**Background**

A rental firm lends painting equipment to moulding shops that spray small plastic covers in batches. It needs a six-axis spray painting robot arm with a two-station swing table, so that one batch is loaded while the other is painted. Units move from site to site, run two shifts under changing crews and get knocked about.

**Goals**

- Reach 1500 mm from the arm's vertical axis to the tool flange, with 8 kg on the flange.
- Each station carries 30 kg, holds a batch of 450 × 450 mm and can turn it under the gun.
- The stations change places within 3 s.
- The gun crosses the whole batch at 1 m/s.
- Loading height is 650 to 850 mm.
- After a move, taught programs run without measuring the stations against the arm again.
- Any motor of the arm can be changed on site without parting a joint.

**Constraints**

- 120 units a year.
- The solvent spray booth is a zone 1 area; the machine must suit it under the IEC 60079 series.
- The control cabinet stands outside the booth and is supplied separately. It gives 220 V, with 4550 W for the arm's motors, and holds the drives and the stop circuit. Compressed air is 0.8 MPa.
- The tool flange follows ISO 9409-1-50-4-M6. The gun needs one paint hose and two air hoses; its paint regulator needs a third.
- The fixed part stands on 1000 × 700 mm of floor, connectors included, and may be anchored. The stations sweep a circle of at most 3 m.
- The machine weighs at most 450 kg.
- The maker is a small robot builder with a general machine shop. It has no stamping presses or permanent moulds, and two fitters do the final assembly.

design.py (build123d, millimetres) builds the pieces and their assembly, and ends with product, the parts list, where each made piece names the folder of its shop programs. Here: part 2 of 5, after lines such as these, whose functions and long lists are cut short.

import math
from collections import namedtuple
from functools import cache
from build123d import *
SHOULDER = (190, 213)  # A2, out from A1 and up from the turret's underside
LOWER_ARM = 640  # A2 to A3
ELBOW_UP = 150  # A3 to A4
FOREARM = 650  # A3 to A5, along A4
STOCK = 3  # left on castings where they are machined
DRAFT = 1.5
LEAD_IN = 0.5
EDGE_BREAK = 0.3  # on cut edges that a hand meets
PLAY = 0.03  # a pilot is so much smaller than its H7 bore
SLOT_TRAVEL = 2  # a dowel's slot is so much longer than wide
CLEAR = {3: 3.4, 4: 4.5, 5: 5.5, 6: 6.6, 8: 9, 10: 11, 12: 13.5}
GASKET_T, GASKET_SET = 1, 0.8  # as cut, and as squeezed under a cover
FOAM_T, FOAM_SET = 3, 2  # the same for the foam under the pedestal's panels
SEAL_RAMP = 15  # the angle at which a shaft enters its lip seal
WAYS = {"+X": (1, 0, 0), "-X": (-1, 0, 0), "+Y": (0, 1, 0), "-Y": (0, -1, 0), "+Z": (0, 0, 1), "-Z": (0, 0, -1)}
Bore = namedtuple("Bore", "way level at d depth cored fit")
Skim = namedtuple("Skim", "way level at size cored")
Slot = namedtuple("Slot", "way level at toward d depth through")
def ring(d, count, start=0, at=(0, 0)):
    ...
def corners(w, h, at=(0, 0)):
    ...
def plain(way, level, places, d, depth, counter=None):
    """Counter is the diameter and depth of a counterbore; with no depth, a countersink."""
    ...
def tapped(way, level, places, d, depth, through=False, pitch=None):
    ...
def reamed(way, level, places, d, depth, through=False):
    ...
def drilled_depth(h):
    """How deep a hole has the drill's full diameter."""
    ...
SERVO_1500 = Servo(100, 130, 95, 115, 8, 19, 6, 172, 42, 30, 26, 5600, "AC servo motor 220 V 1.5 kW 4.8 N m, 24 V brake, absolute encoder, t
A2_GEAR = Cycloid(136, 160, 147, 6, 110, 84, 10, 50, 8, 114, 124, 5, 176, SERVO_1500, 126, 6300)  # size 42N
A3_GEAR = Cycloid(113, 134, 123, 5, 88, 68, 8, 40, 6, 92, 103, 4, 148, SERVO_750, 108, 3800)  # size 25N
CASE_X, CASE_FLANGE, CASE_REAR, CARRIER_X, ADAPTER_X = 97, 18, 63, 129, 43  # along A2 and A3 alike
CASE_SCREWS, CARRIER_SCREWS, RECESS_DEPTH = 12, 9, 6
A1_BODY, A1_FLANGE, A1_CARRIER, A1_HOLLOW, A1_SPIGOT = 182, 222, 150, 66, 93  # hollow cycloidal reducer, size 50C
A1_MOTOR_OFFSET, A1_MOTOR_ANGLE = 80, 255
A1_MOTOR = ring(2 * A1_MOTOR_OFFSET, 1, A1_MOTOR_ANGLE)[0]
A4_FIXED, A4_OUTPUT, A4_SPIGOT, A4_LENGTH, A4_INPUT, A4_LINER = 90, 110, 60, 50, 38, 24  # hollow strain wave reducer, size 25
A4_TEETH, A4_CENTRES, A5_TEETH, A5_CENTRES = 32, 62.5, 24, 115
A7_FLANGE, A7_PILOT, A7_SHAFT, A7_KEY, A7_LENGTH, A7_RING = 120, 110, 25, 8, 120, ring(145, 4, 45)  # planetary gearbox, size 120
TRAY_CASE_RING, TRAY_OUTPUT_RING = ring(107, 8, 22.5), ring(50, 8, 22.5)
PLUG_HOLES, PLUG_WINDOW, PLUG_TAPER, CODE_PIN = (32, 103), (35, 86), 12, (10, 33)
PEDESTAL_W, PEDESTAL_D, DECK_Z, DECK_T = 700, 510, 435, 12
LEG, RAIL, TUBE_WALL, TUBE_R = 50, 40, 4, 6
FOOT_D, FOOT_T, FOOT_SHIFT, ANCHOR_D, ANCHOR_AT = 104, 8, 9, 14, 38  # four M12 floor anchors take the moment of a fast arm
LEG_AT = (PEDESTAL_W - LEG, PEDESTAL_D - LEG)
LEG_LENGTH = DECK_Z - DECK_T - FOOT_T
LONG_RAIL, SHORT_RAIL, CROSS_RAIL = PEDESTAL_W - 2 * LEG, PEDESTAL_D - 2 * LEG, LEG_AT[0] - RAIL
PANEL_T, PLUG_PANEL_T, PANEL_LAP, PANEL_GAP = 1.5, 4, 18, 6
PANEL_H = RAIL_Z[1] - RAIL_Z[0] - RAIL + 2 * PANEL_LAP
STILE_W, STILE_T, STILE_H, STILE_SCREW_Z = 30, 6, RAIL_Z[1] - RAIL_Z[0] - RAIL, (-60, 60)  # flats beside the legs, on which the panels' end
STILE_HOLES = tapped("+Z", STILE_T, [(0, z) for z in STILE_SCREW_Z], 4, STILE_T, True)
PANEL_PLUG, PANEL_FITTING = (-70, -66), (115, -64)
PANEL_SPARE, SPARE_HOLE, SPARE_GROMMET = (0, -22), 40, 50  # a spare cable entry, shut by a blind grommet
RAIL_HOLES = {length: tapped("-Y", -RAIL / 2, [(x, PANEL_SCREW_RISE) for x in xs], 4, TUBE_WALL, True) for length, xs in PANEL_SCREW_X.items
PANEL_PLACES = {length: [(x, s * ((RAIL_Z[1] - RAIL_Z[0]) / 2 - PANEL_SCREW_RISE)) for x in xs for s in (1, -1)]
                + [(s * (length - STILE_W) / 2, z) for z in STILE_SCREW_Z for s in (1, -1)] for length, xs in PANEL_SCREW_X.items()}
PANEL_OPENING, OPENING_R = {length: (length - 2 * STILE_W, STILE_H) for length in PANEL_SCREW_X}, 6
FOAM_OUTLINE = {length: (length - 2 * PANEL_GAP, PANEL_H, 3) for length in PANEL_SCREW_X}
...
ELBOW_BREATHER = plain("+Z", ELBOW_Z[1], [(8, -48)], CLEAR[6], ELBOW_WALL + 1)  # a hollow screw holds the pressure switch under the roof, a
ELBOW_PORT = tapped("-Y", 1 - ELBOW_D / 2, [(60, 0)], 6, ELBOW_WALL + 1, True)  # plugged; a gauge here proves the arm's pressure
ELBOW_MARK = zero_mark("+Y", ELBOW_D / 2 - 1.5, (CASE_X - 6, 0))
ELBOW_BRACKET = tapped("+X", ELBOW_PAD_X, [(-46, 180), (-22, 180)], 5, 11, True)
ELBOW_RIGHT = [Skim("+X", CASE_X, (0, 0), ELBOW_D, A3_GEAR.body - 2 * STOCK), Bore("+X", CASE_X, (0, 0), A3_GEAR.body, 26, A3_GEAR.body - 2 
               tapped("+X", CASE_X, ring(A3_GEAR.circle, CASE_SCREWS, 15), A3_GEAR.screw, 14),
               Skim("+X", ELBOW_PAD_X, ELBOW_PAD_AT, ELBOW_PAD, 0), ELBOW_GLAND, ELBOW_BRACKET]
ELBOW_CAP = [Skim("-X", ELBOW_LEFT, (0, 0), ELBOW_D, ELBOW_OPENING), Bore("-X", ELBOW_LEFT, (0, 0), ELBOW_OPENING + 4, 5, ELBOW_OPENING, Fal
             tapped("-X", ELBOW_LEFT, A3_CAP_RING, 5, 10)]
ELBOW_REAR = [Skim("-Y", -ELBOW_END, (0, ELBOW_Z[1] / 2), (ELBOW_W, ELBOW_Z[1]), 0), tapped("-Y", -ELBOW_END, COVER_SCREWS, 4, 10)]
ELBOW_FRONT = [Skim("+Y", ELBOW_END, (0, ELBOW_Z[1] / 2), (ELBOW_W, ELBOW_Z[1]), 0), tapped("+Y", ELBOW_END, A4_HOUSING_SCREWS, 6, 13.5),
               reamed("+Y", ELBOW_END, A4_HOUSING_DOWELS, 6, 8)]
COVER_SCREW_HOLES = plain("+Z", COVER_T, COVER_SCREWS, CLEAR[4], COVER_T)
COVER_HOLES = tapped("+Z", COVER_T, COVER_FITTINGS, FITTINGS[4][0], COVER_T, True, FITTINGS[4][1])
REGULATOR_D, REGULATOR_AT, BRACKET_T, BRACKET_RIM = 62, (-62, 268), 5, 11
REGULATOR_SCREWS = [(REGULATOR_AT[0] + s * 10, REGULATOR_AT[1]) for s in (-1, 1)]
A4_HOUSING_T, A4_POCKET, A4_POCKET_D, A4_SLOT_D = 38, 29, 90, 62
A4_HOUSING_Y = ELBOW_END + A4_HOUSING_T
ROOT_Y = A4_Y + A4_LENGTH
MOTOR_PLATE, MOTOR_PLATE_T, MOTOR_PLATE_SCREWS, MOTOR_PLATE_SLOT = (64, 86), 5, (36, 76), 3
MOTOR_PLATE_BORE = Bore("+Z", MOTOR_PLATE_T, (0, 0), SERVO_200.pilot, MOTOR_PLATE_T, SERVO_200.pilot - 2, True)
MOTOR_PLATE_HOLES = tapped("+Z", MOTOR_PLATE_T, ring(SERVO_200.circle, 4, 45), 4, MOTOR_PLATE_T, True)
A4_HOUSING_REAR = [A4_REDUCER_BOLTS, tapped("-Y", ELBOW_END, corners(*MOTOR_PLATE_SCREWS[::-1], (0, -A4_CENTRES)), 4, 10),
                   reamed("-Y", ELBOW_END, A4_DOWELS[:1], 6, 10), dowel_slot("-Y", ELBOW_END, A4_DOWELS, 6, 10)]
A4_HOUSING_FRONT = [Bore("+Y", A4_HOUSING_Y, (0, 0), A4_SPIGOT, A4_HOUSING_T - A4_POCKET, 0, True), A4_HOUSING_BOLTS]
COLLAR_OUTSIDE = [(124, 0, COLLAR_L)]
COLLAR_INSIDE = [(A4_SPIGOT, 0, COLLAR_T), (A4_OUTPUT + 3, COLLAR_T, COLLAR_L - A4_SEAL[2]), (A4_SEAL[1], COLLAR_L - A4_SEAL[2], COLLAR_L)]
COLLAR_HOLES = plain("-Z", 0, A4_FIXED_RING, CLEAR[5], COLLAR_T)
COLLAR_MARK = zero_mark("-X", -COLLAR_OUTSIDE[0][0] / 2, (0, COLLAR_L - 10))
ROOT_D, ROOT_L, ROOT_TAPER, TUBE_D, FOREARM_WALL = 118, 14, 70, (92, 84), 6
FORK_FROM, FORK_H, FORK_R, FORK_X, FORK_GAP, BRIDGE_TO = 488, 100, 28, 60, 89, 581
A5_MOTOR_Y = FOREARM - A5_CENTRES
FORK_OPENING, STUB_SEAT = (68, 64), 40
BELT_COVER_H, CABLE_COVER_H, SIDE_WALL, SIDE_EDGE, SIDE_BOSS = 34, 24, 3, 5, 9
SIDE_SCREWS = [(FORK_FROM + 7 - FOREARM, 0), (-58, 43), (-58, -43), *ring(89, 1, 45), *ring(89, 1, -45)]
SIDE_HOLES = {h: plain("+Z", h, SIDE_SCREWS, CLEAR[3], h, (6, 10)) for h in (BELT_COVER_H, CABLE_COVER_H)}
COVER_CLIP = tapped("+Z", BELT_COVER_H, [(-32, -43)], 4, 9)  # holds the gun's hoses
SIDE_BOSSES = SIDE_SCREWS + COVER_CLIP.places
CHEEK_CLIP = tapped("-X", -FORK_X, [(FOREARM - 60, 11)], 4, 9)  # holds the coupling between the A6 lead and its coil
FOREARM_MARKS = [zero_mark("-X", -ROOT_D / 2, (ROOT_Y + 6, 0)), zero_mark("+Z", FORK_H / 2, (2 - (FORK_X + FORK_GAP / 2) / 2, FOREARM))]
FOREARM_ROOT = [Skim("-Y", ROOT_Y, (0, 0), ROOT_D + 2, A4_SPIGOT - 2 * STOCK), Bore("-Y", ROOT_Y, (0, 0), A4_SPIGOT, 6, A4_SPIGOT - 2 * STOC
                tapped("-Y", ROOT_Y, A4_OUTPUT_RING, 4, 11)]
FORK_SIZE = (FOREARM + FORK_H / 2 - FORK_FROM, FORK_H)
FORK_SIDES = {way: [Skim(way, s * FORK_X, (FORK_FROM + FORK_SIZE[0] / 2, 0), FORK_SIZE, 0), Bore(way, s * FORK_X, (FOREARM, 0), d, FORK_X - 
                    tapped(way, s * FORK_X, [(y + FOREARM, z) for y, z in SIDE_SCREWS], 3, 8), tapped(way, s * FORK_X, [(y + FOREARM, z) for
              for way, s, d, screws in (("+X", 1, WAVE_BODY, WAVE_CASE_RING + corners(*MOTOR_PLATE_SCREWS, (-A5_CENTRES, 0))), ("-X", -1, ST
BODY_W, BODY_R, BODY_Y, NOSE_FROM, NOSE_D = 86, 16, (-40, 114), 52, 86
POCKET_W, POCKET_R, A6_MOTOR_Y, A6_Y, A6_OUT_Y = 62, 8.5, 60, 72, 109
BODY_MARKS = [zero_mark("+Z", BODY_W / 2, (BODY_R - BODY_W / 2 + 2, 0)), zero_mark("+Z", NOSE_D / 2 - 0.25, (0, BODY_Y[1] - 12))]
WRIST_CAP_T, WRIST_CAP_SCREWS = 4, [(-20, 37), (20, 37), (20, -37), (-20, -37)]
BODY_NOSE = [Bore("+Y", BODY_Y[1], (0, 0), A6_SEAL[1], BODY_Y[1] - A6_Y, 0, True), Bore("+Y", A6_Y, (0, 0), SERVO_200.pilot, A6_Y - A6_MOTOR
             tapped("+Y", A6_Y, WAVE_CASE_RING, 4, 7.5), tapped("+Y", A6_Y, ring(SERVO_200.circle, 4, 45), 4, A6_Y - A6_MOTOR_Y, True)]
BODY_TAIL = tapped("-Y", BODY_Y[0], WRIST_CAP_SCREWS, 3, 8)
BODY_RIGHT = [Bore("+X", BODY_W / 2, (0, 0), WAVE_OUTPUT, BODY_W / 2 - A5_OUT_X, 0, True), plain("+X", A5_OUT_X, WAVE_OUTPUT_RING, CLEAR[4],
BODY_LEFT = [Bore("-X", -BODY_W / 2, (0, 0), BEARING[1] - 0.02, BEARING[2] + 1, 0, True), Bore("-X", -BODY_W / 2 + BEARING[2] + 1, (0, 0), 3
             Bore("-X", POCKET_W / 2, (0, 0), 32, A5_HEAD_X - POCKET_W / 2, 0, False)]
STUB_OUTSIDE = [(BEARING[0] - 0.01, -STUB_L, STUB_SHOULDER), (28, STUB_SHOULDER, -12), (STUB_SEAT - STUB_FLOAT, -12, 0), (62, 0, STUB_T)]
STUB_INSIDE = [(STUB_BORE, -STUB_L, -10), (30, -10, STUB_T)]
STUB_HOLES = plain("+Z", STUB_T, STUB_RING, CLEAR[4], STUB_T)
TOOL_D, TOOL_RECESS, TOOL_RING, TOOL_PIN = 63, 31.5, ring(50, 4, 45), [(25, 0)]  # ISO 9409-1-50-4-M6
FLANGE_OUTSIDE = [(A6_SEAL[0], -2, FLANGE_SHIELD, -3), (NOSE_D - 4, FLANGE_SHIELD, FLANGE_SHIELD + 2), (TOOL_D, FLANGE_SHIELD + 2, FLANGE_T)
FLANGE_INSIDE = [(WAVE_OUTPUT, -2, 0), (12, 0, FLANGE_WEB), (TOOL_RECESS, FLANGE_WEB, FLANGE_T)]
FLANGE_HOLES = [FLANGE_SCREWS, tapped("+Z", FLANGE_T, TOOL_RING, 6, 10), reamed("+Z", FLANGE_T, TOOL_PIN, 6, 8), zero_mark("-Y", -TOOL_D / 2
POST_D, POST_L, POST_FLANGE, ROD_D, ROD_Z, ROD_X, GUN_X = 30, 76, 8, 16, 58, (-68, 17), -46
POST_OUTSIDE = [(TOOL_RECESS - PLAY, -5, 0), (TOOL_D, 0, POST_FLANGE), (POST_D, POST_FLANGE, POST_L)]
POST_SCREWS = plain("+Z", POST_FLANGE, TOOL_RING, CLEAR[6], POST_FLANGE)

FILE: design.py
POST_HOLES = [POST_SCREWS, reamed("+Z", POST_FLANGE, TOOL_PIN, 6, POST_FLANGE, True), reamed("+X", POST_D / 2, [(0, ROD_Z)], ROD_D, POST_D, True),
              tapped("+Z", POST_L, [(0, 0)], 8, POST_L - ROD_Z - ROD_D / 2 + 1, True)]
ROD_OUTSIDE = [(ROD_D - 0.04, *ROD_X)]


# ================================================================ features
def point(way, level, at):
    u, v = at
    return Vector({"X": (level, u, v), "Y": (u, level, v), "Z": (u, v, level)}[way[1]])


def facing(way, level, at=(0, 0)):
    """The plane of a face, looking out of it."""
    return Plane(point(way, level, at), x_dir=(0, 1, 0) if way[1] == "X" else (1, 0, 0), z_dir=WAYS[way])


def section(points, plane=Plane.XZ):
    return plane * Face(Wire.make_polygon([(u, v, 0) for u, v in points]))


def slab(w, h, r=0, plane=Plane.XY):
    with BuildSketch(plane) as sketch:
        RectangleRounded(w, h, r) if r else Rectangle(w, h)
    return sketch.sketch


def disc(d, plane=Plane.XY):
    with BuildSketch(plane) as sketch:
        Circle(d / 2)
    return sketch.sketch


def stepped(steps, inward, lead=LEAD_IN):
    """(radius, z) along steps (diameter, from, to), with a lead-in on every edge that stands out.
    A fourth number is the length of a ramp for a lip seal: at the step's end or, if negative, at its start."""
    points = []
    for k, (d, start, end, *ramp) in enumerate(steps):
        r, cut, long = d / 2, -lead if inward else lead, sum(ramp)
        low = r - round(abs(long) * math.tan(math.radians(SEAL_RAMP)), 1)
        rise = [(d - steps[j][0]) / 2 * (-1 if inward else 1) if 0 <= j < len(steps) else math.inf for j in (k - 1, k + 1)]
        points += [(low, start), (r, start - long)] if long < 0 else [(r - cut, start), (r, start + lead)] if rise[0] > lead else [(r, start)]
        points += [(r, end - long), (low, end)][:1 + (rise[1] > r - low + 0.2)] if long > 0 else [(r, end - lead), (r - cut, end)] if rise[1] > lead else [(r, end)]
    return points


def turned(outside, inside=(), mode=Mode.ADD, lead=LEAD_IN):
    """A round body about z. A bore that is shorter than the body is blind."""
    bore = stepped(inside, True, lead) if inside else []
    low, high = outside[0][1], outside[-1][2]
    if inside and inside[0][1] > low:
        bore = [(0, low), (0, inside[0][1]), (inside[0][0] / 2, inside[0][1])] + bore[2:]
    if inside and inside[-1][2] < high:
        bore = bore[:-2] + [(inside[-1][0] / 2, inside[-1][2]), (0, inside[-1][2]), (0, high)]
    revolve(section(stepped(outside, False, lead) + (bore or [(0, low), (0, high)])[::-1]), Axis.Z, mode=mode)


def hole_shape(h):
    core, deep = (h.d - h.pitch if h.pitch else h.d - 0.2 if h.reamed else h.d) / 2, drilled_depth(h)
    points = [(h.d / 2, 0)]
    if h.counter:
        wide, sunk = h.counter
        points = [(wide / 2, 0), (wide / 2, -sunk), (h.d / 2, -sunk)] if sunk else [(wide / 2, 0), (h.d / 2, (h.d - wide) / 2)]
    if h.through:
        points += [(h.d / 2, -deep), (0, -deep)]
    else:
        points += ([(h.d / 2, -h.depth), (core, -h.depth)] if h.pitch else [(h.d / 2, -deep)]) + [(core, -deep), (0, -deep - 0.6 * core)]
    return Solid.revolve(section([(0, 0)] + points), 360, Axis.Z)


def slot_outline(slot):
    middle = point(slot.way, slot.level, slot.at)
    with BuildSketch(Plane(middle, x_dir=point(slot.way, slot.level, slot.toward) - middle, z_dir=WAYS[slot.way])) as sketch:
        SlotCenterToCenter(SLOT_TRAVEL, slot.d)
    return sketch.sketch


def machine(*cuts):
    """Takes off what the cutters take: skimmed faces, bores with their lead-in, dowel slots and holes."""
    for cut in cuts:
        if isinstance(cut, Skim):
            plane = facing(cut.way, cut.level, cut.at)
            area = slab(cut.size[0] + 2, cut.size[1] + 2, 0, plane) if isinstance(cut.size, tuple) else disc(cut.size + 2, plane)
            extrude(area, STOCK + 1, mode=Mode.SUBTRACT)
        elif isinstance(cut, Bore):
            r, lead = cut.d / 2, LEAD_IN * cut.fit
            mouth = [(r + lead, 0), (r, -lead)] if lead else [(r, 0)]
            shape = Solid.revolve(section([(0, 0), *mouth, (r, -cut.depth), (0, -cut.depth)]), 360, Axis.Z)
            add(shape.moved(facing(cut.way, cut.level, cut.at).location), mode=Mode.SUBTRACT)
        elif isinstance(cut, Slot):
            extrude(slot_outline(cut), -cut.depth, mode=Mode.SUBTRACT)
        else:
            shape = hole_shape(cut)
            add([shape.moved(facing(cut.way, cut.level, at).location) for at in cut.places], mode=Mode.SUBTRACT)


def drafted(sketch, height, edge=0, angle=DRAFT):
    """A cast boss: a sketch drawn up with draft, its top edge rounded."""
    with BuildPart() as boss:
        way = sketch.faces()[0].normal_at() * (1 if height > 0 else -1)
        extrude(sketch, abs(height), dir=way, taper=angle)
        if edge:
            fillet(boss.faces().sort_by(Axis((0, 0, 0), way))[-1].edges(), edge)
    return boss.part


def tooth_outline(teeth):
    """Involute spur teeth of 20 degrees, with a tooth on +x."""
    pitch = MODULE * teeth / 2
    base, tip, root = pitch * math.cos(math.radians(20)), pitch + MODULE, pitch - 1.25 * MODULE
    involute = lambda r: math.tan(math.acos(min(base / r, 1))) - math.acos(min(base / r, 1))
    half = lambda r: (math.pi * MODULE / 2 - BACKLASH) / (2 * pitch) + involute(pitch) - involute(r)
    foot = root + MODULE / 3
    start = max(base, foot)
    wide = start * half(start)
    flank = [(r, (wide + more * MODULE) / r) for r, more in ((root, 0.3), (root + MODULE / 12, 0.12), (foot, 0))] + [(r, half(r)) for r in (start, pitch, tip)]
    at = lambda r, turn: Vector(r * math.cos(turn), r * math.sin(turn))
    up, down = [at(r, -turn) for r, turn in flank], [at(r, turn) for r, turn in flank]
    tooth = [Edge.make_three_point_arc(*side[k:k + 3]) for side in (up, down) for k in (0, 3)] + [Edge.make_line(*side[2:4]) for side in (up, down) if start > foot]
    tooth += [Edge.make_three_point_arc(up[-1], at(tip, 0), down[-1]), Edge.make_line(down[0], at(root, 2 * math.pi / teeth - flank[0][1]))]
    return Face(Wire([edge.rotate(Axis.Z, 360 * k / teeth) for k in range(teeth) for edge in tooth]))


def tube(w, h, wall, r, plane):
    with BuildSketch(plane) as sketch:
        RectangleRounded(w, h, r) if r else Rectangle(w, h)
        RectangleRounded(w - 2 * wall, h - 2 * wall, r - wall, mode=Mode.SUBTRACT) if r > wall else Rectangle(w - 2 * wall, h - 2 * wall, mode=Mode.SUBTRACT)
    return sketch.sketch


def cut_holes(places, d):
    with Locations(*places):
        Circle(d / 2, mode=Mode.SUBTRACT)


def gasket(outline, opening, screws, d, t=GASKET_T):
    with BuildPart() as part:
        with BuildSketch():
            add(outline)
            add(opening, mode=Mode.SUBTRACT)
            cut_holes(screws, CLEAR[d])
        extrude(amount=t)
    return part.part


# ================================================================ pedestal
def make_foot():
    with BuildPart() as part:
        with BuildSketch():
            Circle(FOOT_D / 2)
            cut_holes([(ANCHOR_AT, 0)], ANCHOR_D)
        extrude(amount=FOOT_T)
    return part.part


def make_leg():
    with BuildPart() as part:
        extrude(tube(LEG, LEG, TUBE_WALL, TUBE_R, Plane.XY), LEG_LENGTH)
    return part.part


def rail(length):
    with BuildPart() as part:
        extrude(tube(RAIL, RAIL, TUBE_WALL, TUBE_R, Plane.YZ), length / 2, both=True)
        if length in RAIL_HOLES:
            machine(RAIL_HOLES[length])
    return part.part


def make_long_rail():
    return rail(LONG_RAIL)


def make_short_rail():
    return rail(SHORT_RAIL)


def make_cross_rail():
    return rail(CROSS_RAIL)


def make_deck():
    with BuildPart() as part:
        with BuildSketch():
            RectangleRounded(PEDESTAL_W, PEDESTAL_D, TUBE_R)
            cut_holes([(0, 0)], DECK_HOLE)
            cut_holes([PINION_AT], PINION_WAY)
        extrude(amount=DECK_T)
        machine(DECK_SEAT, DECK_RECESS, DECK_SLOT, *DECK_HOLES)
    return part.part


def make_stile():
    with BuildPart() as part:
        extrude(slab(STILE_W, STILE_H), STILE_T)
        machine(STILE_HOLES)
    return part.part


def make_bottom():
    with BuildPart() as part:
        with BuildSketch():
            Rectangle(*LEG_AT)
            with Locations(*corners(*LEG_AT)):
                RectangleRounded(LEG + WELD_PLAY, LEG + WELD_PLAY, TUBE_R, mode=Mode.SUBTRACT)
            RectangleRounded(*PANEL_OPENING[LONG_RAIL], OPENING_R, mode=Mode.SUBTRACT)
        extrude(amount=BOTTOM_T)
        machine(*BOTTOM_HOLES)
    return part.part


def make_stop_lug():
    width, height, t = A7_LUG
    with BuildPart() as part:
        with BuildSketch() as outline:
            Rectangle(width, height, align=(Align.CENTER, Align.MIN))
            fillet(outline.vertices().group_by(Axis.Y)[-1], 4)
        extrude(amount=t)
    return part.part


def panel_gasket(length):
    return gasket(slab(*FOAM_OUTLINE[length]), slab(*PANEL_OPENING[length], OPENING_R), PANEL_PLACES[length], 4, FOAM_T)


def make_long_gasket():
    return panel_gasket(LONG_RAIL)


def make_short_gasket():
    return panel_gasket(SHORT_RAIL)


def panel_outline(length):
    with BuildSketch() as sketch:
        RectangleRounded(length - 2 * PANEL_GAP, PANEL_H, 3)
        cut_holes(PANEL_PLACES[length], CLEAR[4])
    return sketch.sketch


def make_long_panel():
    with BuildPart() as part:
        extrude(panel_outline(LONG_RAIL), PANEL_T)
    return part.part


def make_short_panel():
    with BuildPart() as part:
        extrude(panel_outline(SHORT_RAIL), PANEL_T)
    return part.part


def make_plug_panel():
    with BuildPart() as part:
        extrude(panel_outline(SHORT_RAIL), PLUG_PANEL_T)
        extrude(slab(*PLUG_WINDOW, 3, facing("+Z", 0, PANEL_PLUG)), PLUG_PANEL_T, mode=Mode.SUBTRACT)
        extrude(disc(SPARE_HOLE, facing("+Z", 0, PANEL_SPARE)), PLUG_PANEL_T, mode=Mode.SUBTRACT)
        machine(*PLUG_PANEL_HOLES)
    return part.part


# ================================================================ column and swing drive
def make_column():
    with BuildPart() as part:
        turned(COLUMN_OUTSIDE, COLUMN_INSIDE)
        machine(COLUMN_FRONT, COLUMN_REAR, COLUMN_GLAND, *COLUMN_HOLES)
    return part.part


def make_mounting_plate():
    with BuildPart() as part:
        with BuildSketch():
            RectangleRounded(PLATE_W, PLATE_W, PLATE_R)
            cut_holes([(0, 0)], PLATE_HOLE)
        extrude(amount=PLATE_T)
        machine(PLATE_SLOT, *PLATE_HOLES)
    return part.part


def make_sensor_plate():
    inner, outer = FLAG_PLACES[1][0] + 13, PLATE_SENSOR.places[0][0] - 10
    with BuildPart() as part:
        with BuildSketch():
            with Locations(((inner + outer) / 2, 0)):
                RectangleRounded(inner - outer, 50, 6)
            cut_holes(PLATE_SENSOR.places, CLEAR[5])
            cut_holes(FLAG_PLACES[1:], SENSOR_D + 0.5)
        extrude(amount=SENSOR_PLATE_T)
    return part.part


def make_large_gear():
    with BuildPart() as part:
        extrude(tooth_outline(GEAR_TEETH), GEAR_WIDTH)
        revolve(section([(0, 0), *stepped(GEAR_INSIDE, True), (0, GEAR_WIDTH)]), Axis.Z, mode=Mode.SUBTRACT)
        machine(*GEAR_HOLES)
    return part.part


def make_pinion():
    with BuildPart() as part:
        extrude(Plane.XY.offset(PINION_HUB) * tooth_outline(PINION_TEETH), GEAR_WIDTH)
        revolve(section([(0, 0), *stepped(PINION_OUTSIDE, False)[:3], (0, PINION_HUB)]), Axis.Z)
        revolve(section([(0, 0), *stepped(PINION_INSIDE, True), (0, PINION_HUB + GEAR_WIDTH)]), Axis.Z, mode=Mode.SUBTRACT)
        extrude(slab(PINION_KEYWAY, A7_KEY, 0, facing("+Z", 0, (PINION_KEYWAY / 2, 0))), PINION_HUB + GEAR_WIDTH, mode=Mode.SUBTRACT)
        machine(PINION_HOLE)
    return part.part


# ================================================================ hub, beams and stations
def hub_outline():
    with BuildSketch() as outline:
        Circle(HUB_D / 2)
        RectangleRounded(BEAM_W, 2 * TONGUE, TONGUE_R)
        fillet(outline.vertices().filter_by(lambda v: abs(math.hypot(v.X, v.Y) - HUB_D / 2) < 0.1 and abs(v.Y) > 1), HUB_BLEND)
        cut_holes([(0, 0)], HUB_HOLE)
        with Locations((0, TONGUE_SLOT[0]), (0, -TONGUE_SLOT[0])):
            SlotOverall(*TONGUE_SLOT[1:], rotation=90, mode=Mode.SUBTRACT)
    return outline.sketch


def make_hub():
    with BuildPart() as part:
        extrude(hub_outline(), HUB_T)
        chamfer(part.faces().filter_by(Plane.XY).edges(), EDGE_BREAK)
        machine(HUB_SEAL_BORE, HUB_SLOT, *HUB_HOLES)
    return part.part


def make_skirt():
    with BuildPart() as part:
        with BuildSketch():
            Circle(SKIRT_D / 2)
            Circle(SKIRT_D / 2 - SKIRT_T, mode=Mode.SUBTRACT)
        extrude(amount=SKIRT_H)
    return part.part


def make_beam():
    with BuildPart() as part:
        extrude(tube(BEAM_W, BEAM_H, BEAM_WALL, 0, facing("+Y", BEAM_FROM, (0, -BEAM_H / 2))), BEAM_TO - BEAM_FROM)
        chamfer(part.faces().filter_by(Plane.XZ).edges(), EDGE_BREAK)
        with BuildSketch():
            for y, length, width in BEAM_SLOTS:
                with Locations((0, y)):
                    SlotOverall(length, width, rotation=90)
        extrude(amount=-BEAM_WALL, mode=Mode.SUBTRACT)
        machine(*BEAM_HOLES, *BEAM_DOWEL_SLOTS)
    return part.part


def make_station_floor():
    with BuildPart() as part:
        extrude(slab(BOX, BOX, BOX_R), BOX_FLOOR)
        machine(*FLOOR_HOLES)
    return part.part


def make_station_box():
    with BuildPart() as part:
        extrude(tube(BOX, BOX, BOX_WALL, BOX_R, Plane.XY), BOX_H)
        machine(BOX_GLAND)
    return part.part


def make_station_lid():
    with BuildPart() as part:
        extrude(slab(BOX, BOX, BOX_R), BOX_LID)
        machine(LID_BORE, LID_HOLES, LID_BRUSH)
    return part.part


def make_tray_hub():
    """Spindle nose and splash cap in one."""
    with BuildPart() as part:
        turned(TRAY_HUB_OUTSIDE, TRAY_HUB_INSIDE)
        machine(TRAY_HUB_HOLES)
    return part.part


def make_spider():
    """A cross in a square rim, with gussets at the hub and in the corners."""
    span = TRAY - 2 * SPIDER_SHORT
    near, far = SPIDER_ARM / 2, span / 2 - SPIDER_RIM
    with BuildSketch() as window:
        Polygon((near + SPIDER_GUSSET, near), (far, near), (far, far - SPIDER_GUSSET), (far - SPIDER_GUSSET, far), (near, far), (near, near + SPIDER_GUSSET), align=None)
        fillet(window.vertices(), SPIDER_BLEND)
    with BuildPart() as part:
        with BuildSketch():
            RectangleRounded(span, span, 4)
            with PolarLocations(0, 4):
                add(window.sketch, mode=Mode.SUBTRACT)
            cut_holes([(0, 0)], TRAY_HUB_OUTSIDE[1][0] + 0.3)
            cut_holes(TRAY_OUTPUT_RING, CLEAR[6])
        extrude(amount=SPIDER_T)
    return part.part


def make_pan_guide():
    with BuildPart() as part:
        with BuildSketch() as outline:
            Polygon((-GUIDE_W, 0), (0, 0), (0, TRAY_RAIL_H - 2), (-GUIDE_LEAD, GUIDE_H), (-GUIDE_W, GUIDE_H), align=None)
            fillet(outline.vertices().filter_by(lambda v: v.Y > 1), 2)
        extrude(amount=GUIDE_T)
    return part.part


def make_tray_rail():
    middle = (TRAY - TRAY_RAIL_W) / 2
    with BuildPart() as part:
        extrude(tube(TRAY_RAIL_W, TRAY_RAIL_H, TRAY_RAIL_WALL, 3, Plane.YZ), TRAY / 2 + 1, both=True)
        for s in (1, -1):
            split(bisect_by=Plane((s * middle, 0, 0), z_dir=(-s, 1, 0)))
    return part.part


def make_tray_post():
    with BuildPart() as part:
        extrude(tube(RAIL, RAIL, TUBE_WALL, TUBE_R, Plane.XY), PAN_H - PAN_T)
    return part.part


def pan_slots():
    return [((k - 1) * PAN_SLOT_PITCH, (j - (ROWS - 1) / 2) * ROW_PITCH) for k in range(3) for j in range(ROWS)]


PAN_FLAT = PAN - 2 * (PAN_T + PAN_BEND)
PAN_SKIRT, PAN_WINDOW_DROP = PAN_FLAT - 4, 16.5  # the windows stand 19 clear of the rails, for the fingers that lift the pan


def make_part_tray():
    """A slotted pan, upside down; z = 0 is the underside of its top."""
    with BuildPart() as skirt:
        with BuildSketch(Plane.XZ):
            with BuildLine():
                inner = PAN / 2 - PAN_T
                a = CenterArc((PAN_FLAT / 2, -PAN_BEND), PAN_BEND + PAN_T, 0, 90)
                b = CenterArc((PAN_FLAT / 2, -PAN_BEND), PAN_BEND, 0, 90)
                Line(a @ 1, b @ 1)
                Polyline(a @ 0, (PAN / 2, PAN_T - PAN_H), (inner, PAN_T - PAN_H), b @ 0)
            make_face()
        extrude(amount=PAN_SKIRT / 2, both=True)
        for k in (-1, 0, 1):
            extrude(slab(*PAN_WINDOW, 4, facing("+X", inner, (k * PAN_SLOT_PITCH, -PAN_WINDOW_DROP))), PAN_T, mode=Mode.SUBTRACT)
        bend = skirt.faces().filter_by(GeomType.CYLINDER).filter_by(lambda face: face.center().Z > -PAN_BEND)
        chamfer(skirt.faces().filter_by(Plane.YZ).edges().filter_by(lambda edge: edge.center().Z < -PAN_T - PAN_BEND) + bend.edges().filter_by(GeomType.CIRCLE), EDGE_BREAK)
    with BuildPart() as part:
        with BuildSketch():
            Rectangle(PAN_FLAT, PAN_SKIRT)
            Rectangle(PAN_SKIRT, PAN_FLAT)
            with Locations(*pan_slots()):
                SlotOverall(*PAN_SLOT, mode=Mode.SUBTRACT)
        extrude(amount=PAN_T)
        chamfer([edge for face in part.faces().filter_by(Plane.XY) for slot in face.inner_wires() for edge in slot.edges()], EDGE_BREAK)
        with PolarLocations(0, 4):
            add(skirt.part)
    return part.part

# ================================================================ base
@cache
def base_pattern():
    """The outside of the base as cast; it parts at the top of the foot."""
    with BuildPart() as part:
        add(drafted(slab(FOOT_W, FOOT_W, FOOT_R, Plane.XY.offset(FOOT_H)), -FOOT_H - STOCK))
        add(drafted(disc(BASE_D, Plane.XY.offset(FOOT_H)), BASE_H - FOOT_H + STOCK, angle=1))
        fillet(part.edges().filter_by(GeomType.CIRCLE).filter_by(lambda e: abs(e.radius - BASE_D / 2) < 0.01), 4)
        add(drafted(slab(REAR_NECK, 100, 0, facing("+Z", FOOT_H, (0, REAR_Y + 90))), REAR_H - 6, 8))
        add(drafted(slab(REAR_W, REAR_D + 20, 6, facing("+Z", FOOT_H, (0, REAR_Y + REAR_D / 2 - 10))), REAR_H, 6, 1))
        split(bisect_by=facing("+Y", REAR_Y - STOCK))
    return part.part


@cache
def base_core():
    """The rooms above and under the reducer's floor, the rear box and the cable way between them."""
    inner, lip, boss, hole = BASE_D / 2 - BASE_WALL, A1_SEAL[1] / 2 - 5, A1_BOSS / 2, A1_SPIGOT / 2 - STOCK
    low, high, top = BASE_CARRIER.level - STOCK, A1_SEAT_Z + STOCK, BASE_H + STOCK
    with BuildPart() as part:
        revolve(section([(0, -STOCK), (inner - 12, -STOCK), (inner - 12, 12), (inner - 2, 24), (inner - 2, A1_FLOOR[0] - 5), (inner - 7, A1_FLOOR[0]),
                         (boss + 4, A1_FLOOR[0]), (boss - 1, low), (hole, low), (hole, high), (boss - 1, high), (boss + 1, A1_FLOOR[1]), (inner - 5, A1_FLOOR[1]),
                         (inner, A1_FLOOR[1] + 5), (inner - 1.5, BASE_H - 26), (lip, BASE_H - 22), (lip, top), (0, top)]), Axis.Z)
        extrude(slab(2 * (inner - STOP_RADIUS + 12), STOP_LUG, 5, facing("+Z", A1_FLOOR[1] - 1, (-inner - 2, 0))), STOP_TOP - A1_FLOOR[1], mode=Mode.SUBTRACT)
        extrude(slab(*REAR_OPENING, 6, facing("+Y", REAR_Y - STOCK, (0, REAR_Z))), 20)
        extrude(slab(REAR_W - 2 * BASE_WALL - 2, REAR_H - 2 * BASE_WALL, 8, facing("+Y", REAR_Y + 14, (0, REAR_Z))), REAR_D - 14 - BASE_WALL - 2)
        extrude(slab(REAR_NECK - 26, REAR_H - 24, 8, facing("+Y", REAR_Y + 40, (0, REAR_Z - 3))), 78)
        extrude(slab(REAR_NECK - 70, 92, 10, facing("+Y", REAR_Y + 40, (0, FOOT_H + BASE_WALL + 46))), -REAR_Y - 40 - boss - 8)
    return part.part


def make_base():
    with BuildPart() as part:
        add(base_pattern())
        add(base_core(), mode=Mode.SUBTRACT)
        machine(*BASE_UNDER, BASE_SLOT, BASE_RECESS, *BASE_TOP, *BASE_REAR, BASE_DRAINS, BASE_MARK)
    return part.part


def make_connector_plate():
    with BuildPart() as part:
        with BuildSketch():
            RectangleRounded(REAR_W - 4, REAR_H - 2, 5)
            cut_holes(REAR_SCREWS, CLEAR[4])
            with Locations(*REAR_PLUGS):
                RectangleRounded(*PLUG_WINDOW, 3, mode=Mode.SUBTRACT)
        extrude(amount=REAR_PLATE_T)
        machine(*REAR_PLATE_HOLES)
    return part.part


def make_connector_gasket():
    return gasket(slab(REAR_W - 4, REAR_H - 2, 5), slab(*REAR_OPENING, 6), REAR_SCREWS, 4)


def make_rating_plate():
    with BuildPart() as part:
        extrude(slab(*RATING_PLATE[:2], 3), RATING_PLATE[2])
        chamfer(part.faces().sort_by(Axis.Z)[-1].edges(), RATING_BREAK)
    return part.part


def make_battery_board():
    with BuildPart() as part:
        with BuildSketch():
            Rectangle(*BOARD[:2])
            cut_holes(corners(*BOARD_SCREWS), 3.2)
        extrude(amount=BOARD[2])
    return part.part


def make_gear_housing():
    with BuildPart() as part:
        turned(HOUSING_OUTSIDE, HOUSING_INSIDE)
        machine(*HOUSING_TOP, *HOUSING_UNDER)
    return part.part


def make_cable_sleeve():
    with BuildPart() as part:
        turned(SLEEVE_OUTSIDE, SLEEVE_INSIDE)
    return part.part


# ================================================================ turret
def hump(wall, bottom):
    """The tall back of the turret, over the A1 motor: round behind, with a crowned roof that slopes up to the barrel."""
    left, right, rear = HUMP_X[0] + wall, HUMP_X[1] - wall, HUMP_REAR + wall
    slope = math.radians(HUMP_SLOPE)
    knee, top = HUMP_KNEE - wall / math.cos(slope), HUMP_TOP - wall
    ridge = HUMP_REAR + (top - knee) / math.tan(slope)
    with BuildPart() as roof:
        with BuildLine(Plane.YZ) as path:
            FilletPolyline((HUMP_REAR - 60, knee - 60 * math.tan(slope)), (ridge, top), (SHOULDER[0] + 80, top), radius=HUMP_BEND - wall)
        with BuildSketch(Plane((0, HUMP_REAR - 60, knee - 60 * math.tan(slope)), x_dir=(-1, 0, 0), z_dir=(0, math.cos(slope), math.sin(slope)))):
            with BuildLine():
                crown = ThreePointArc((-140, -140 ** 2 / 2 / HUMP_CROWN), (0, 0), (140, -140 ** 2 / 2 / HUMP_CROWN))
                Polyline(crown @ 1, (140, 300), (-140, 300), crown @ 0)
            make_face()
        sweep(path=path.line)
    with BuildPart() as part:
        with BuildSketch(Plane.XY.offset(bottom)):
            with BuildLine():
                a = EllipticalCenterArc((0, HUMP_REAR + HUMP_ROUND[0]), -left, HUMP_ROUND[0] - wall, start_angle=180, arc_size=90)
                b = CenterArc((0, HUMP_REAR + HUMP_ROUND[1]), right, 270, 90)
                Polyline(b @ 1, (right, HUMP_CHIN[1][0]), (left, HUMP_CHIN[1][0]), a @ 0)
            make_face()
        extrude(amount=HUMP_TOP + 10 - bottom)
        add(roof.part, mode=Mode.SUBTRACT)
        fillet(part.edges().filter_by(lambda e: e.bounding_box().min.Z > 140 and e.bounding_box().min.Y < HUMP_CHIN[1][0] - 1 and e.bounding_box().size.Z < 120
                                      and abs((e @ 0.5).X - (left + right) / 2) > 1 and (e @ 0).Y != (e @ 1).Y and abs((e @ 0).Y - (e @ 1).Y) > 1), HUMP_EDGE - wall)
        (y0, z0), (y1, z1) = HUMP_CHIN
        chin = [(y0 - 1.9 * wall - 80, z0 - 50), (y1 - 1.9 * wall, z1), (SHOULDER[0] - 30, HUMP_TOP + 20), (y1 + 50, HUMP_TOP + 20), (y1 + 50, z0 - 50)]
        for reach in (-150, 150):
            add(drafted(section(chin, Plane.YZ), reach, angle=-DRAFT), mode=Mode.SUBTRACT)
    return part.part


def arch(y, w, bottom, top, x):
    with BuildSketch(facing("+X", x, (y, bottom))) as sketch:
        Rectangle(w, top - bottom - w / 2, align=(Align.CENTER, Align.MIN))
        with Locations((0, top - bottom - w / 2)):
            Circle(w / 2)
    return sketch.sketch


def barrel(d, left, right, at, angle=1):
    """A joint's barrel along x, drafted both ways from the parting."""
    lean = math.tan(math.radians(angle))
    points = [(left, 0), (left, d / 2 + left * lean), (0, d / 2), (right, d / 2 - right * lean), (right, 0)]
    return Solid.revolve(section(points), 360, Axis.X).moved(Location((0, *at)))


def barrel_room(d, opening, bore, left, at, wall):
    inner = d / 2 - wall - 1
    points = [(left - STOCK, 0), (left - STOCK, opening / 2), (left + 17, opening / 2), (left + 27, inner), (CASE_X - 32, inner),
              (CASE_X - 22, bore / 2 - STOCK), (CASE_X + STOCK, bore / 2 - STOCK), (CASE_X + STOCK, 0)]
    return Solid.revolve(section(points), 360, Axis.X).moved(Location((0, *at)))


@cache
def turret_pattern():
    """The outside of the turret as cast; it parts at x = 0."""
    skirt, deck = TURRET_D[0] / 2, TURRET_D[1] / 2
    with BuildPart() as neck:
        add(hump(0, TURRET_STEP + 10))
        add(barrel(BARREL_D, BARREL_LEFT - 30, CASE_X + STOCK, SHOULDER))
        fillet(neck.edges(Select.NEW), 8)
        split(bisect_by=facing("+X", BARREL_LEFT - STOCK))
    with BuildPart() as part:
        with BuildSketch(Plane.XZ) as profile:
            Polygon((0, -STOCK), (skirt, -STOCK), (skirt, TURRET_STEP), (deck, TURRET_STEP + 3), (deck, TURRET_DECK), (0, TURRET_DECK + 8), align=None)
            fillet(profile.vertices().filter_by(lambda v: v.X > 1 and TURRET_STEP - 1 < v.Y < TURRET_DECK - 1), 3)
            fillet(profile.vertices().filter_by(lambda v: v.X > 1 and v.Y > TURRET_DECK - 1), 6)
        revolve(axis=Axis.Z)
        add(neck.part)
        add(drafted(arch(TOWER_Y, TOWER_W + 4, TURRET_STEP + 10, TOWER_TOP + 2, 20), TOWER_X - 3 - 20, TOWER_EDGE))
        fillet(part.edges(Select.NEW), 6)
        add(drafted(arch(RIB_Y, RIB_W, TURRET_STEP + 10, RIB_TOP, 50), RIB_X - 50, 8))
        fillet(part.edges(Select.NEW), 4)
        add(drafted(disc(46, facing("+X", TOWER_X - 14, (TOWER_Y, TOWER_MOUTH))), 14 + STOCK))
        add(drafted(slab(*HATCH, 16, facing("-X", HUMP_X[0] + 4, HATCH_AT)), HUMP_X[0] + 4 - BARREL_LEFT + STOCK))
    return part.part


@cache
def turret_core():
    """Rooms of the two motors, the cable tower and the hatch."""
    inner = TURRET_D[1] / 2 - TURRET_WALL - 1
    with BuildPart() as part:
        revolve(section([(0, -STOCK), (108, -STOCK), (108, TURRET_STEP), (inner - 4, TURRET_STEP), (inner, TURRET_STEP + 4), (inner, TURRET_DECK - 14),
                         (inner - 5, TURRET_DECK - 9), (0, TURRET_DECK - 2)]), Axis.Z)
        with BuildSketch(facing("+Z", -STOCK, A1_MOTOR)):
            RectangleRounded(SERVO_1500.side + 8, SERVO_1500.side + 8, 22, rotation=A1_MOTOR_ANGLE)
        extrude(amount=TURRET_STEP + 10)
        add(hump(TURRET_WALL, TURRET_STEP + 14))
        add(barrel_room(BARREL_D, BARREL_OPENING, A2_GEAR.body, BARREL_LEFT, SHOULDER, TURRET_WALL))
        add(drafted(arch(TOWER_Y, TOWER_W - 2 * TURRET_WALL, TURRET_STEP + 16, TOWER_TOP - TURRET_WALL, 40), TOWER_X - 10 - 40, 5))
        extrude(slab(*HATCH_OPENING, 12, facing("+X", BARREL_LEFT - STOCK, HATCH_AT)), 25)
    return part.part


def make_turret():
    with BuildPart() as part:
        add(turret_pattern())
        add(turret_core(), mode=Mode.SUBTRACT)
        machine(*TURRET_UNDER, TURRET_SLOT, *TURRET_RIGHT, *TURRET_MOUTH, *TURRET_LEFT, *TURRET_HATCH, *TURRET_MARKS)
    return part.part


def make_hatch():
    with BuildPart() as part:
        with BuildSketch():
            RectangleRounded(HATCH[0] - 2, HATCH[1] - 2, 14)
            cut_holes(HATCH_SCREWS, CLEAR[4])
        extrude(amount=HATCH_T)
    return part.part


def make_hatch_gasket():
    return gasket(slab(HATCH[0] - 2, HATCH[1] - 2, 14), slab(*HATCH_OPENING, 12), HATCH_SCREWS, 4)


def cap_sizes(d, opening, screws):
    """Outside, inside and screw holes of a barrel's end cap."""
    return ([(opening + 3.7, -3, 0), (d - 4, 0, CAP_H)], [(opening - 6, -3, CAP_H - CAP_WALL)], plain("+Z", CAP_H, screws, CLEAR[5], CAP_H, (10, CAP_H - 8)))


A2_CAP, A3_CAP = cap_sizes(BARREL_D, BARREL_OPENING, A2_CAP_RING), cap_sizes(ELBOW_D + 1, ELBOW_OPENING, A3_CAP_RING)


# scallops in the shoulder cap's rim, in which its screws lie
A2_SCALLOPS = [Bore("+Z", CAP_H, at, 24, A2_CAP[2].counter[1], 0, False) for at in ring(180, len(A2_CAP_RING), 30)]


def cap(outside, inside, holes, *scallops):
    rim = outside[-1][0] / 2
    with BuildPart() as part:
        with BuildSketch(Plane.XZ) as profile:
            bore = stepped(inside, True)[:2] + [(inside[0][0] / 2, inside[0][2]), (0, inside[0][2]), (0, CAP_H)]
            Polygon(*stepped(outside, False)[:-2], (rim, CAP_H), *bore[::-1], align=None)
            fillet(profile.vertices().filter_by(lambda v: v.X > rim - 0.1 and v.Y > CAP_H - 0.1), CAP_EDGE)
        revolve(axis=Axis.Z)
        machine(holes, *scallops)
    return part.part


def make_shoulder_cap():
    return cap(*A2_CAP, *A2_SCALLOPS)


def make_elbow_cap():
    return cap(*A3_CAP)


def cap_gasket(outside, inside, holes):
    return gasket(disc(outside[1][0]), disc(outside[0][0] + 0.8), holes.places, 5)


def make_shoulder_gasket():
    return cap_gasket(*A2_CAP)


def make_elbow_gasket():
    return cap_gasket(*A3_CAP)


O_RING, O_GROOVE = 2, (2.65, 1.6, 1.7)  # cord; the groove's width, depth and distance from the shoulder


def adapter_sizes(gear):
    """Outside, inside and holes of the plate between a servo and its cycloidal reducer; z = 0 is the motor's face."""
    t, motor = CASE_REAR - ADAPTER_X, gear.servo
    return ([(gear.body - 1.5, 0, t), (gear.recess - PLAY, t, t + RECESS_DEPTH - 0.2)], [(motor.pilot, 0, t + RECESS_DEPTH - 0.2)],
            [plain("-Z", 0, ring(gear.rear_circle, 4), CLEAR[gear.rear_screw], t), tapped("-Z", 0, ring(motor.circle, 4, 45), motor.screw, 13)])


def adapter(gear):
    outside, inside, holes = adapter_sizes(gear)
    r, z = gear.recess / 2, outside[1][1] + O_GROOVE[2]
    with BuildPart() as part:
        turned(outside, inside)
        revolve(section([(r - O_GROOVE[1], z), (r + 1, z), (r + 1, z + O_GROOVE[0]), (r - O_GROOVE[1], z + O_GROOVE[0])]), Axis.Z, mode=Mode.SUBTRACT)
        machine(*holes)
    return part.part


def make_shoulder_adapter():
    return adapter(A2_GEAR)


def make_elbow_adapter():
    return adapter(A3_GEAR)


# ================================================================ lower arm
def arm_outline(wall, plane):
    """Foot and head, joined by a hollow back and a slightly bellied front."""
    foot, head = Vector(0, 0), Vector(0, LOWER_ARM)
    r0, r1 = ARM_ENDS[0] - wall, ARM_ENDS[1] - wall

    def flank(radius, side):
        a, b = radius + side * r0, radius + side * r1
        along = (a * a - b * b + LOWER_ARM ** 2) / (2 * LOWER_ARM)
        centre = Vector(-math.sqrt(a * a - along * along), along)
        return [centre + (p - centre).normalized() * radius for p in (foot, (foot + head) / 2, head)]

    back, front = flank(ARM_HOLLOW_BACK + wall, 1), flank(ARM_BELLY - wall, -1)
    with BuildSketch(plane) as sketch:
        with BuildLine():
            ThreePointArc(*front)
            ThreePointArc(front[2], head + Vector(0, r1), back[2])
            ThreePointArc(*back[::-1])
            ThreePointArc(back[0], foot - Vector(0, r0), front[0])
        make_face()
    return sketch.sketch


def arm_windows():
    """The two openings through which the conduit enters and leaves the hollow: y, and z from and to."""
    return [(0, ARM_RECESS[0] / 2 - 9, ARM_ENDS[0] + ARM_WINDOW), (8, LOWER_ARM - ARM_ENDS[1] - ARM_WINDOW, LOWER_ARM - ARM_RECESS[1] / 2 + 9)]


@cache
def arm_pattern():
    """The outside of the lower arm as cast, with the cups over both reducers and the recesses for their screws."""
    outline = arm_outline(0, facing("+X", ARM_PARTING))
    with BuildPart() as part:
        add(drafted(outline, ARM_X[1] - ARM_PARTING, ARM_EDGE))
        add(drafted(outline, ARM_X[0] - ARM_PARTING, 3))
        for (gear, at), recess in zip(ARM_JOINTS, ARM_RECESS):
            cup, pad, web = gear.seal / 2 - STOCK, gear.carrier / 2 + 2, CARRIER_X + ARM_WEB
            inner = [(ARM_X[0], 0), (ARM_X[0], cup), (CARRIER_X - 2, cup - 1), (CARRIER_X + 1, cup - 4), (CARRIER_X + 1, pad + 1), (CARRIER_X - STOCK, pad), (CARRIER_X - STOCK, 0)]
            outer = [(ARM_X[1], 0), (ARM_X[1], recess / 2), (web + 2, recess / 2 - 2), (web - 1, recess / 2 - 5), (web - 1, pad - 3), (web + STOCK, pad - 4), (web + STOCK, 0)]
            for points in (inner, outer):
                add(Solid.revolve(section(points), 360, Axis.X).moved(Location((0, *at))), mode=Mode.SUBTRACT)
            add(barrel(gear.spigot - 2 * STOCK, -10, 20, at, -2).moved(Location((ARM_PARTING, 0, 0))), mode=Mode.SUBTRACT)
    return part.part


@cache
def arm_core():
    """The hollow between foot and head, and its two windows."""
    with BuildPart() as part:
        outline = arm_outline(ARM_WALL + 0.5, facing("+X", ARM_X[0] + ARM_WALL))
        extrude(outline, ARM_X[1] - ARM_X[0] - 2 * ARM_WALL)
        fillet(part.faces().filter_by(Axis.X).edges(), 4)
        for (gear, at), end in zip(ARM_JOINTS, ARM_ENDS):
            extrude(disc(2 * end - 2, facing("+X", ARM_X[0], at)), ARM_X[1] - ARM_X[0], mode=Mode.SUBTRACT)
        for y, near, far in arm_windows():
            extrude(slab(ARM_WINDOW_W, far - near, 8, facing("+X", CARRIER_X + ARM_WEB + 1, (y, (near + far) / 2))), ARM_X[1] - CARRIER_X - ARM_WEB - 1)
    return part.part


def make_lower_arm():
    with BuildPart() as part:
        add(arm_pattern())
        add(arm_core(), mode=Mode.SUBTRACT)
        machine(*ARM_INNER[0], *ARM_INNER[1], *ARM_OUTER[0], *ARM_OUTER[1], ARM_DRAINS, ARM_CLIP_HOLES, *ARM_MARKS)
    return part.part


def pressure_ring(gear):
    width = PRESSURE_RING_W[gear.out_screw]
    return gasket(disc(gear.out_circle + width), disc(gear.out_circle - width), ring(gear.out_circle, CARRIER_SCREWS), gear.out_screw, PRESSURE_RING_T)


def make_shoulder_ring():
    return pressure_ring(A2_GEAR)


def make_elbow_ring():
    return pressure_ring(A3_GEAR)


# ================================================================ elbow
def cover_outline(inset, plane):
    """The T of the elbow's rear face: wide round A4, narrow down to the barrel."""
    wide, narrow, top = ELBOW_W / 2 - inset, ELBOW_NARROW / 2 - inset, ELBOW_Z[1] - 2 - inset
    bottom = COVER_FROM if inset < COVER_LAND else ELBOW_Z[0] + 14
    half = [(narrow, bottom), (narrow, ELBOW_STEP - 6 + inset / 2), (wide, ELBOW_STEP + 10 + inset / 2), (wide, top)]
    with BuildSketch(plane) as sketch:
        Polygon(*half, *[(-x, z) for x, z in half[::-1]], align=None)
        fillet(sketch.vertices(), 10)
    return sketch.sketch


def cover_opening(plane):
    with BuildSketch(plane) as sketch:
        add(cover_outline(COVER_LAND + 2, Plane.XY))
        with Locations((0, KEY_WAY_Z)):
            RectangleRounded(*KEY_WAY, 5)
    return sketch.sketch


def elbow_box(wall, end, angle):
    side = [(-end, ELBOW_STEP + wall), (-30, ELBOW_STEP + wall), (20, ELBOW_Z[0] + wall), (end, ELBOW_Z[0] + wall), (end, ELBOW_Z[1] - wall), (-end, ELBOW_Z[1] - wall)]
    keel = [(-end, wall), (end, wall), (end, ELBOW_STEP + 30), (-end, ELBOW_STEP + 30)]
    with BuildPart() as part:
        for outline, width, edge in ((side, ELBOW_W, ELBOW_EDGE), (keel, ELBOW_NARROW, ELBOW_EDGE)):
            for way in (1, -1):
                with BuildPart(mode=Mode.PRIVATE) as half:
                    add(drafted(section(outline, Plane.YZ), way * (width / 2 - wall), angle=angle))
                    rim = half.faces().sort_by(Axis.X)[-1 if way > 0 else 0].edges()
                    fillet(rim.filter_by(lambda e: abs((e @ 0).Y - (e @ 1).Y) > 1), edge - wall)
                add(half.part)
    return part.part


@cache
def elbow_pattern():
    """The outside of the elbow as cast; it parts at x = 0."""
    with BuildPart() as part:
        add(elbow_box(0, ELBOW_END + STOCK, DRAFT))
        add(barrel(ELBOW_D, ELBOW_LEFT - STOCK, CASE_X + STOCK, (0, 0)))
        fillet(part.edges(Select.NEW), 4)
        add(drafted(slab(*ELBOW_PAD, 12, facing("+X", ELBOW_W / 2 - 2, ELBOW_PAD_AT)), ELBOW_PAD_X + STOCK - ELBOW_W / 2 + 2))
    return part.part


@cache
def elbow_core():
    """Rooms of the A3 and A4 motors."""
    with BuildPart() as part:
        add(elbow_box(ELBOW_WALL + 1, ELBOW_END - ELBOW_FLANGE - 3, 0))
        add(barrel_room(ELBOW_D, ELBOW_OPENING, A3_GEAR.body, ELBOW_LEFT, (0, 0), ELBOW_WALL))
        extrude(slab(*ELBOW_MOUTH, 12, facing("-Y", ELBOW_END + STOCK, (0, ELBOW_MOUTH_Z))), 50)
        extrude(cover_opening(facing("-Y", -ELBOW_END + 30)), 30 + STOCK)
        extrude(slab(*KEY_WAY, 5, facing("-Y", 20, (0, KEY_WAY_Z))), ELBOW_END)
        for x, z in ELBOW_EARS.places:
            extrude(slab(*ELBOW_EAR, facing("+Y", ELBOW_EARS.level, (x + math.copysign(4, x), z))), -ELBOW_EARS.depth, mode=Mode.SUBTRACT)
    return part.part


def make_elbow():
    with BuildPart() as part:
        add(elbow_pattern())
        add(elbow_core(), mode=Mode.SUBTRACT)
        machine(*ELBOW_RIGHT, *ELBOW_CAP, *ELBOW_REAR, *ELBOW_FRONT, ELBOW_EARS, ELBOW_BREATHER, ELBOW_PORT, ELBOW_MARK)
    return part.part


def make_elbow_cover():
    with BuildPart() as part:
        extrude(cover_outline(0, Plane.XY), COVER_T)
        machine(COVER_SCREW_HOLES, COVER_HOLES)
    return part.part


def make_cover_gasket():
    return gasket(cover_outline(0, Plane.XY), cover_opening(Plane.XY), COVER_SCREWS, 4)


def make_regulator_bracket():
    (y0, z0), (y1, _) = ELBOW_BRACKET.places
    (y2, z1), (y3, _) = REGULATOR_SCREWS
    with BuildPart() as part:
        with BuildSketch() as outline:
            Polygon((y0 - BRACKET_RIM, z0 - BRACKET_RIM), (y1 + BRACKET_RIM, z0 - BRACKET_RIM), (y1 + BRACKET_RIM, z0 + BRACKET_RIM),
                    (y3 + BRACKET_RIM, z1 + BRACKET_RIM), (y2 - BRACKET_RIM, z1 + BRACKET_RIM), (y2 - BRACKET_RIM, z1 - BRACKET_RIM), align=None)
            fillet(outline.vertices(), 6)
            cut_holes(ELBOW_BRACKET.places + REGULATOR_SCREWS, CLEAR[5])
        extrude(amount=BRACKET_T)
    return part.part


def a4_outline(plane):
    with BuildSketch(plane) as sketch:
        with Locations((0, sum(ELBOW_Z) / 2 - ELBOW_UP)):
            RectangleRounded(ELBOW_W, ELBOW_Z[1] - ELBOW_Z[0], ELBOW_EDGE)
    return sketch.sketch


def a4_pocket(plane):
    with BuildSketch(plane) as sketch:
        Circle(A4_POCKET_D / 2)
        with Locations((0, -A4_CENTRES / 2)):
            SlotCenterToCenter(A4_CENTRES, A4_SLOT_D, rotation=90)
    return sketch.sketch


def make_a4_housing():
    with BuildPart() as part:
        extrude(a4_outline(facing("-Y", A4_HOUSING_Y)), A4_HOUSING_T)
        extrude(a4_pocket(facing("-Y", ELBOW_END + A4_POCKET)), A4_POCKET, mode=Mode.SUBTRACT)
        machine(*A4_HOUSING_FRONT, *A4_HOUSING_REAR)
    return part.part


def make_collar():
    with BuildPart() as part:
        turned(COLLAR_OUTSIDE, COLLAR_INSIDE)
        machine(COLLAR_HOLES, COLLAR_MARK)
    return part.part


def make_motor_plate():
    """Its slots tension the belt."""
    with BuildPart() as part:
        with BuildSketch():
            RectangleRounded(*MOTOR_PLATE, 8)
            with Locations(*corners(*MOTOR_PLATE_SCREWS)):
                SlotCenterToCenter(MOTOR_PLATE_SLOT, CLEAR[4], mode=Mode.SUBTRACT)
        extrude(amount=MOTOR_PLATE_T)
        machine(MOTOR_PLATE_BORE, MOTOR_PLATE_HOLES)
    return part.part


# ================================================================ forearm and wrist
def fork_outline(inset, plane):
    """The side of the fork, about A5."""
    r, rear = FORK_H / 2 - inset, FORK_FROM - FOREARM + inset
    with BuildSketch(plane) as sketch:
        with BuildLine():
            FilletPolyline((0, r), (rear, r), (rear, -r), (0, -r), radius=FORK_R - inset)
            ThreePointArc((0, -r), (r, 0), (0, r))
        make_face()
    return sketch.sketch


def forearm_tube(wall):
    """Root flange, taper and tube."""
    root, taper = ROOT_Y + ROOT_L, ROOT_Y + ROOT_TAPER
    with BuildPart() as part:
        with BuildSketch(Plane.XY) as profile:
            if wall:
                hole = A4_SPIGOT / 2 - STOCK
                start = [(0, ROOT_Y - STOCK), (hole, ROOT_Y - STOCK), (hole, root + 2), (TUBE_D[0] / 2 - wall + 2, root + 14)]
            else:
                start = [(0, ROOT_Y - STOCK), (ROOT_D / 2, ROOT_Y - STOCK), (ROOT_D / 2, root + 4), (TUBE_D[0] / 2 + 5, root + 14)]
            Polygon(*start, (TUBE_D[0] / 2 - wall, taper), (TUBE_D[1] / 2 - wall, FORK_FROM + 25), (0, FORK_FROM + 25), align=None)
            fillet(profile.vertices().filter_by(lambda v: v.X > 1 and root < v.Y < FORK_FROM), 8)
        revolve(axis=Axis.Y)
    return part.part

@cache
def forearm_pattern():
    """The outside of the forearm as cast; it parts at z = 0."""
    wide, lean = FORK_X + STOCK, FORK_H * math.tan(math.radians(DRAFT))
    with BuildPart() as throat:
        extrude(section([(-FORK_GAP / 2, 0), (-FORK_GAP / 2 - lean, FORK_H), (FORK_GAP / 2 + lean, FORK_H), (FORK_GAP / 2, 0),
                         (FORK_GAP / 2 + lean, -FORK_H), (-FORK_GAP / 2 - lean, -FORK_H)], facing("-Y", A5_MOTOR_Y)), 2 * FORK_H, dir=(0, 1, 0))
        with BuildSketch(Plane.YZ) as bridge:
            Polygon((FORK_FROM, -FORK_H / 2), (BRIDGE_TO - lean / 2, -FORK_H / 2), (BRIDGE_TO, 0), (BRIDGE_TO - lean / 2, FORK_H / 2), (FORK_FROM, FORK_H / 2), align=None)
            fillet(bridge.vertices().filter_by(lambda v: v.X > A5_MOTOR_Y and abs(v.Y) > 1), FORK_R)
        extrude(amount=FORK_X, both=True, mode=Mode.SUBTRACT)
    with BuildPart() as part:
        extrude(fork_outline(0, facing("+X", 0, (FOREARM, 0))), wide, both=True)
        extrude(section([(wide, 0), (wide - lean, FORK_H), (lean - wide, FORK_H), (-wide, 0), (lean - wide, -FORK_H), (wide - lean, -FORK_H)],
                        facing("-Y", FORK_FROM - 1)), FORK_SIZE[0] + 2, dir=(0, 1, 0), mode=Mode.INTERSECT)
        add(throat.part, mode=Mode.SUBTRACT)
        add(forearm_tube(0))
        fillet(part.edges(Select.NEW).filter_by(lambda e: e.bounding_box().min.Y > FORK_FROM - 1), 5)
    return part.part


@cache
def forearm_core():
    """The tube's bore and the room of the A5 motor."""
    bridge = BRIDGE_TO - FORK_FROM
    with BuildPart() as part:
        add(forearm_tube(FOREARM_WALL))
        extrude(slab(bridge - 2 * FOREARM_WALL, FORK_H - 2 * FOREARM_WALL, FORK_R - FOREARM_WALL, facing("+X", 0, (A5_MOTOR_Y, 0))), FORK_GAP / 2, both=True)
        extrude(slab(*FORK_OPENING, 8, facing("+X", 0, (A5_MOTOR_Y, 0))), FORK_X + STOCK, both=True)
    return part.part


def make_forearm():
    with BuildPart() as part:
        add(forearm_pattern())
        add(forearm_core(), mode=Mode.SUBTRACT)
        machine(*FOREARM_ROOT, *FORK_SIDES["+X"], *FORK_SIDES["-X"], CHEEK_CLIP, *FOREARM_MARKS)
    return part.part


def side_pocket(plane):
    with BuildSketch(plane) as sketch:
        add(fork_outline(SIDE_WALL, Plane.XY))
        cut_holes(SIDE_BOSSES, SIDE_BOSS)
        fillet(sketch.vertices().filter_by(lambda v: min(math.dist((v.X, v.Y), p) for p in SIDE_BOSSES) < SIDE_BOSS / 2 + 0.1), 3.5)
    return sketch.sketch


def side_cover(height, *holes):
    with BuildPart() as part:
        extrude(fork_outline(0, Plane.XY), height)
        fillet(part.faces().sort_by(Axis.Z)[-1].edges(), SIDE_EDGE)
        extrude(side_pocket(Plane.XY), height - SIDE_WALL, mode=Mode.SUBTRACT)
        machine(SIDE_HOLES[height], *holes)
    return part.part


def make_belt_cover():
    return side_cover(BELT_COVER_H, COVER_CLIP)


def make_cable_cover():
    return side_cover(CABLE_COVER_H)


def make_side_gasket():
    return gasket(fork_outline(0, Plane.XY), side_pocket(Plane.XY), SIDE_SCREWS, 3)


def make_stub():
    with BuildPart() as part:
        turned(STUB_OUTSIDE, STUB_INSIDE)
        machine(STUB_HOLES)
    return part.part


def make_wrist_body():
    with BuildPart() as part:
        extrude(slab(BODY_W, BODY_W, BODY_R, facing("+Y", BODY_Y[0])), NOSE_FROM - BODY_Y[0])
        extrude(disc(NOSE_D - 0.5, facing("+Y", NOSE_FROM)), BODY_Y[1] - NOSE_FROM)
        extrude(slab(POCKET_W, POCKET_W, POCKET_R, facing("+Y", BODY_Y[0])), A6_MOTOR_Y - BODY_Y[0], mode=Mode.SUBTRACT)
        machine(*BODY_NOSE, BODY_TAIL, *BODY_RIGHT, *BODY_LEFT, *BODY_MARKS)
    return part.part


def make_wrist_cap():
    with BuildPart() as part:
        with BuildSketch():
            RectangleRounded(BODY_W - 1, BODY_W - 1, BODY_R)
            cut_holes(WRIST_CAP_SCREWS, CLEAR[3])
        extrude(amount=WRIST_CAP_T)
    return part.part


def make_wrist_gasket():
    return gasket(slab(BODY_W - 1, BODY_W - 1, BODY_R), slab(POCKET_W, POCKET_W, POCKET_R), WRIST_CAP_SCREWS, 3)


def make_tool_flange():
    with BuildPart() as part:
        turned(FLANGE_OUTSIDE, FLANGE_INSIDE)
        machine(*FLANGE_HOLES)
    return part.part


def make_gun_post():
    with BuildPart() as part:
        turned(POST_OUTSIDE)
        machine(*POST_HOLES)
    return part.part


def make_gun_rod():
    with BuildPart() as part:
        turned(ROD_OUTSIDE)
    return part.part
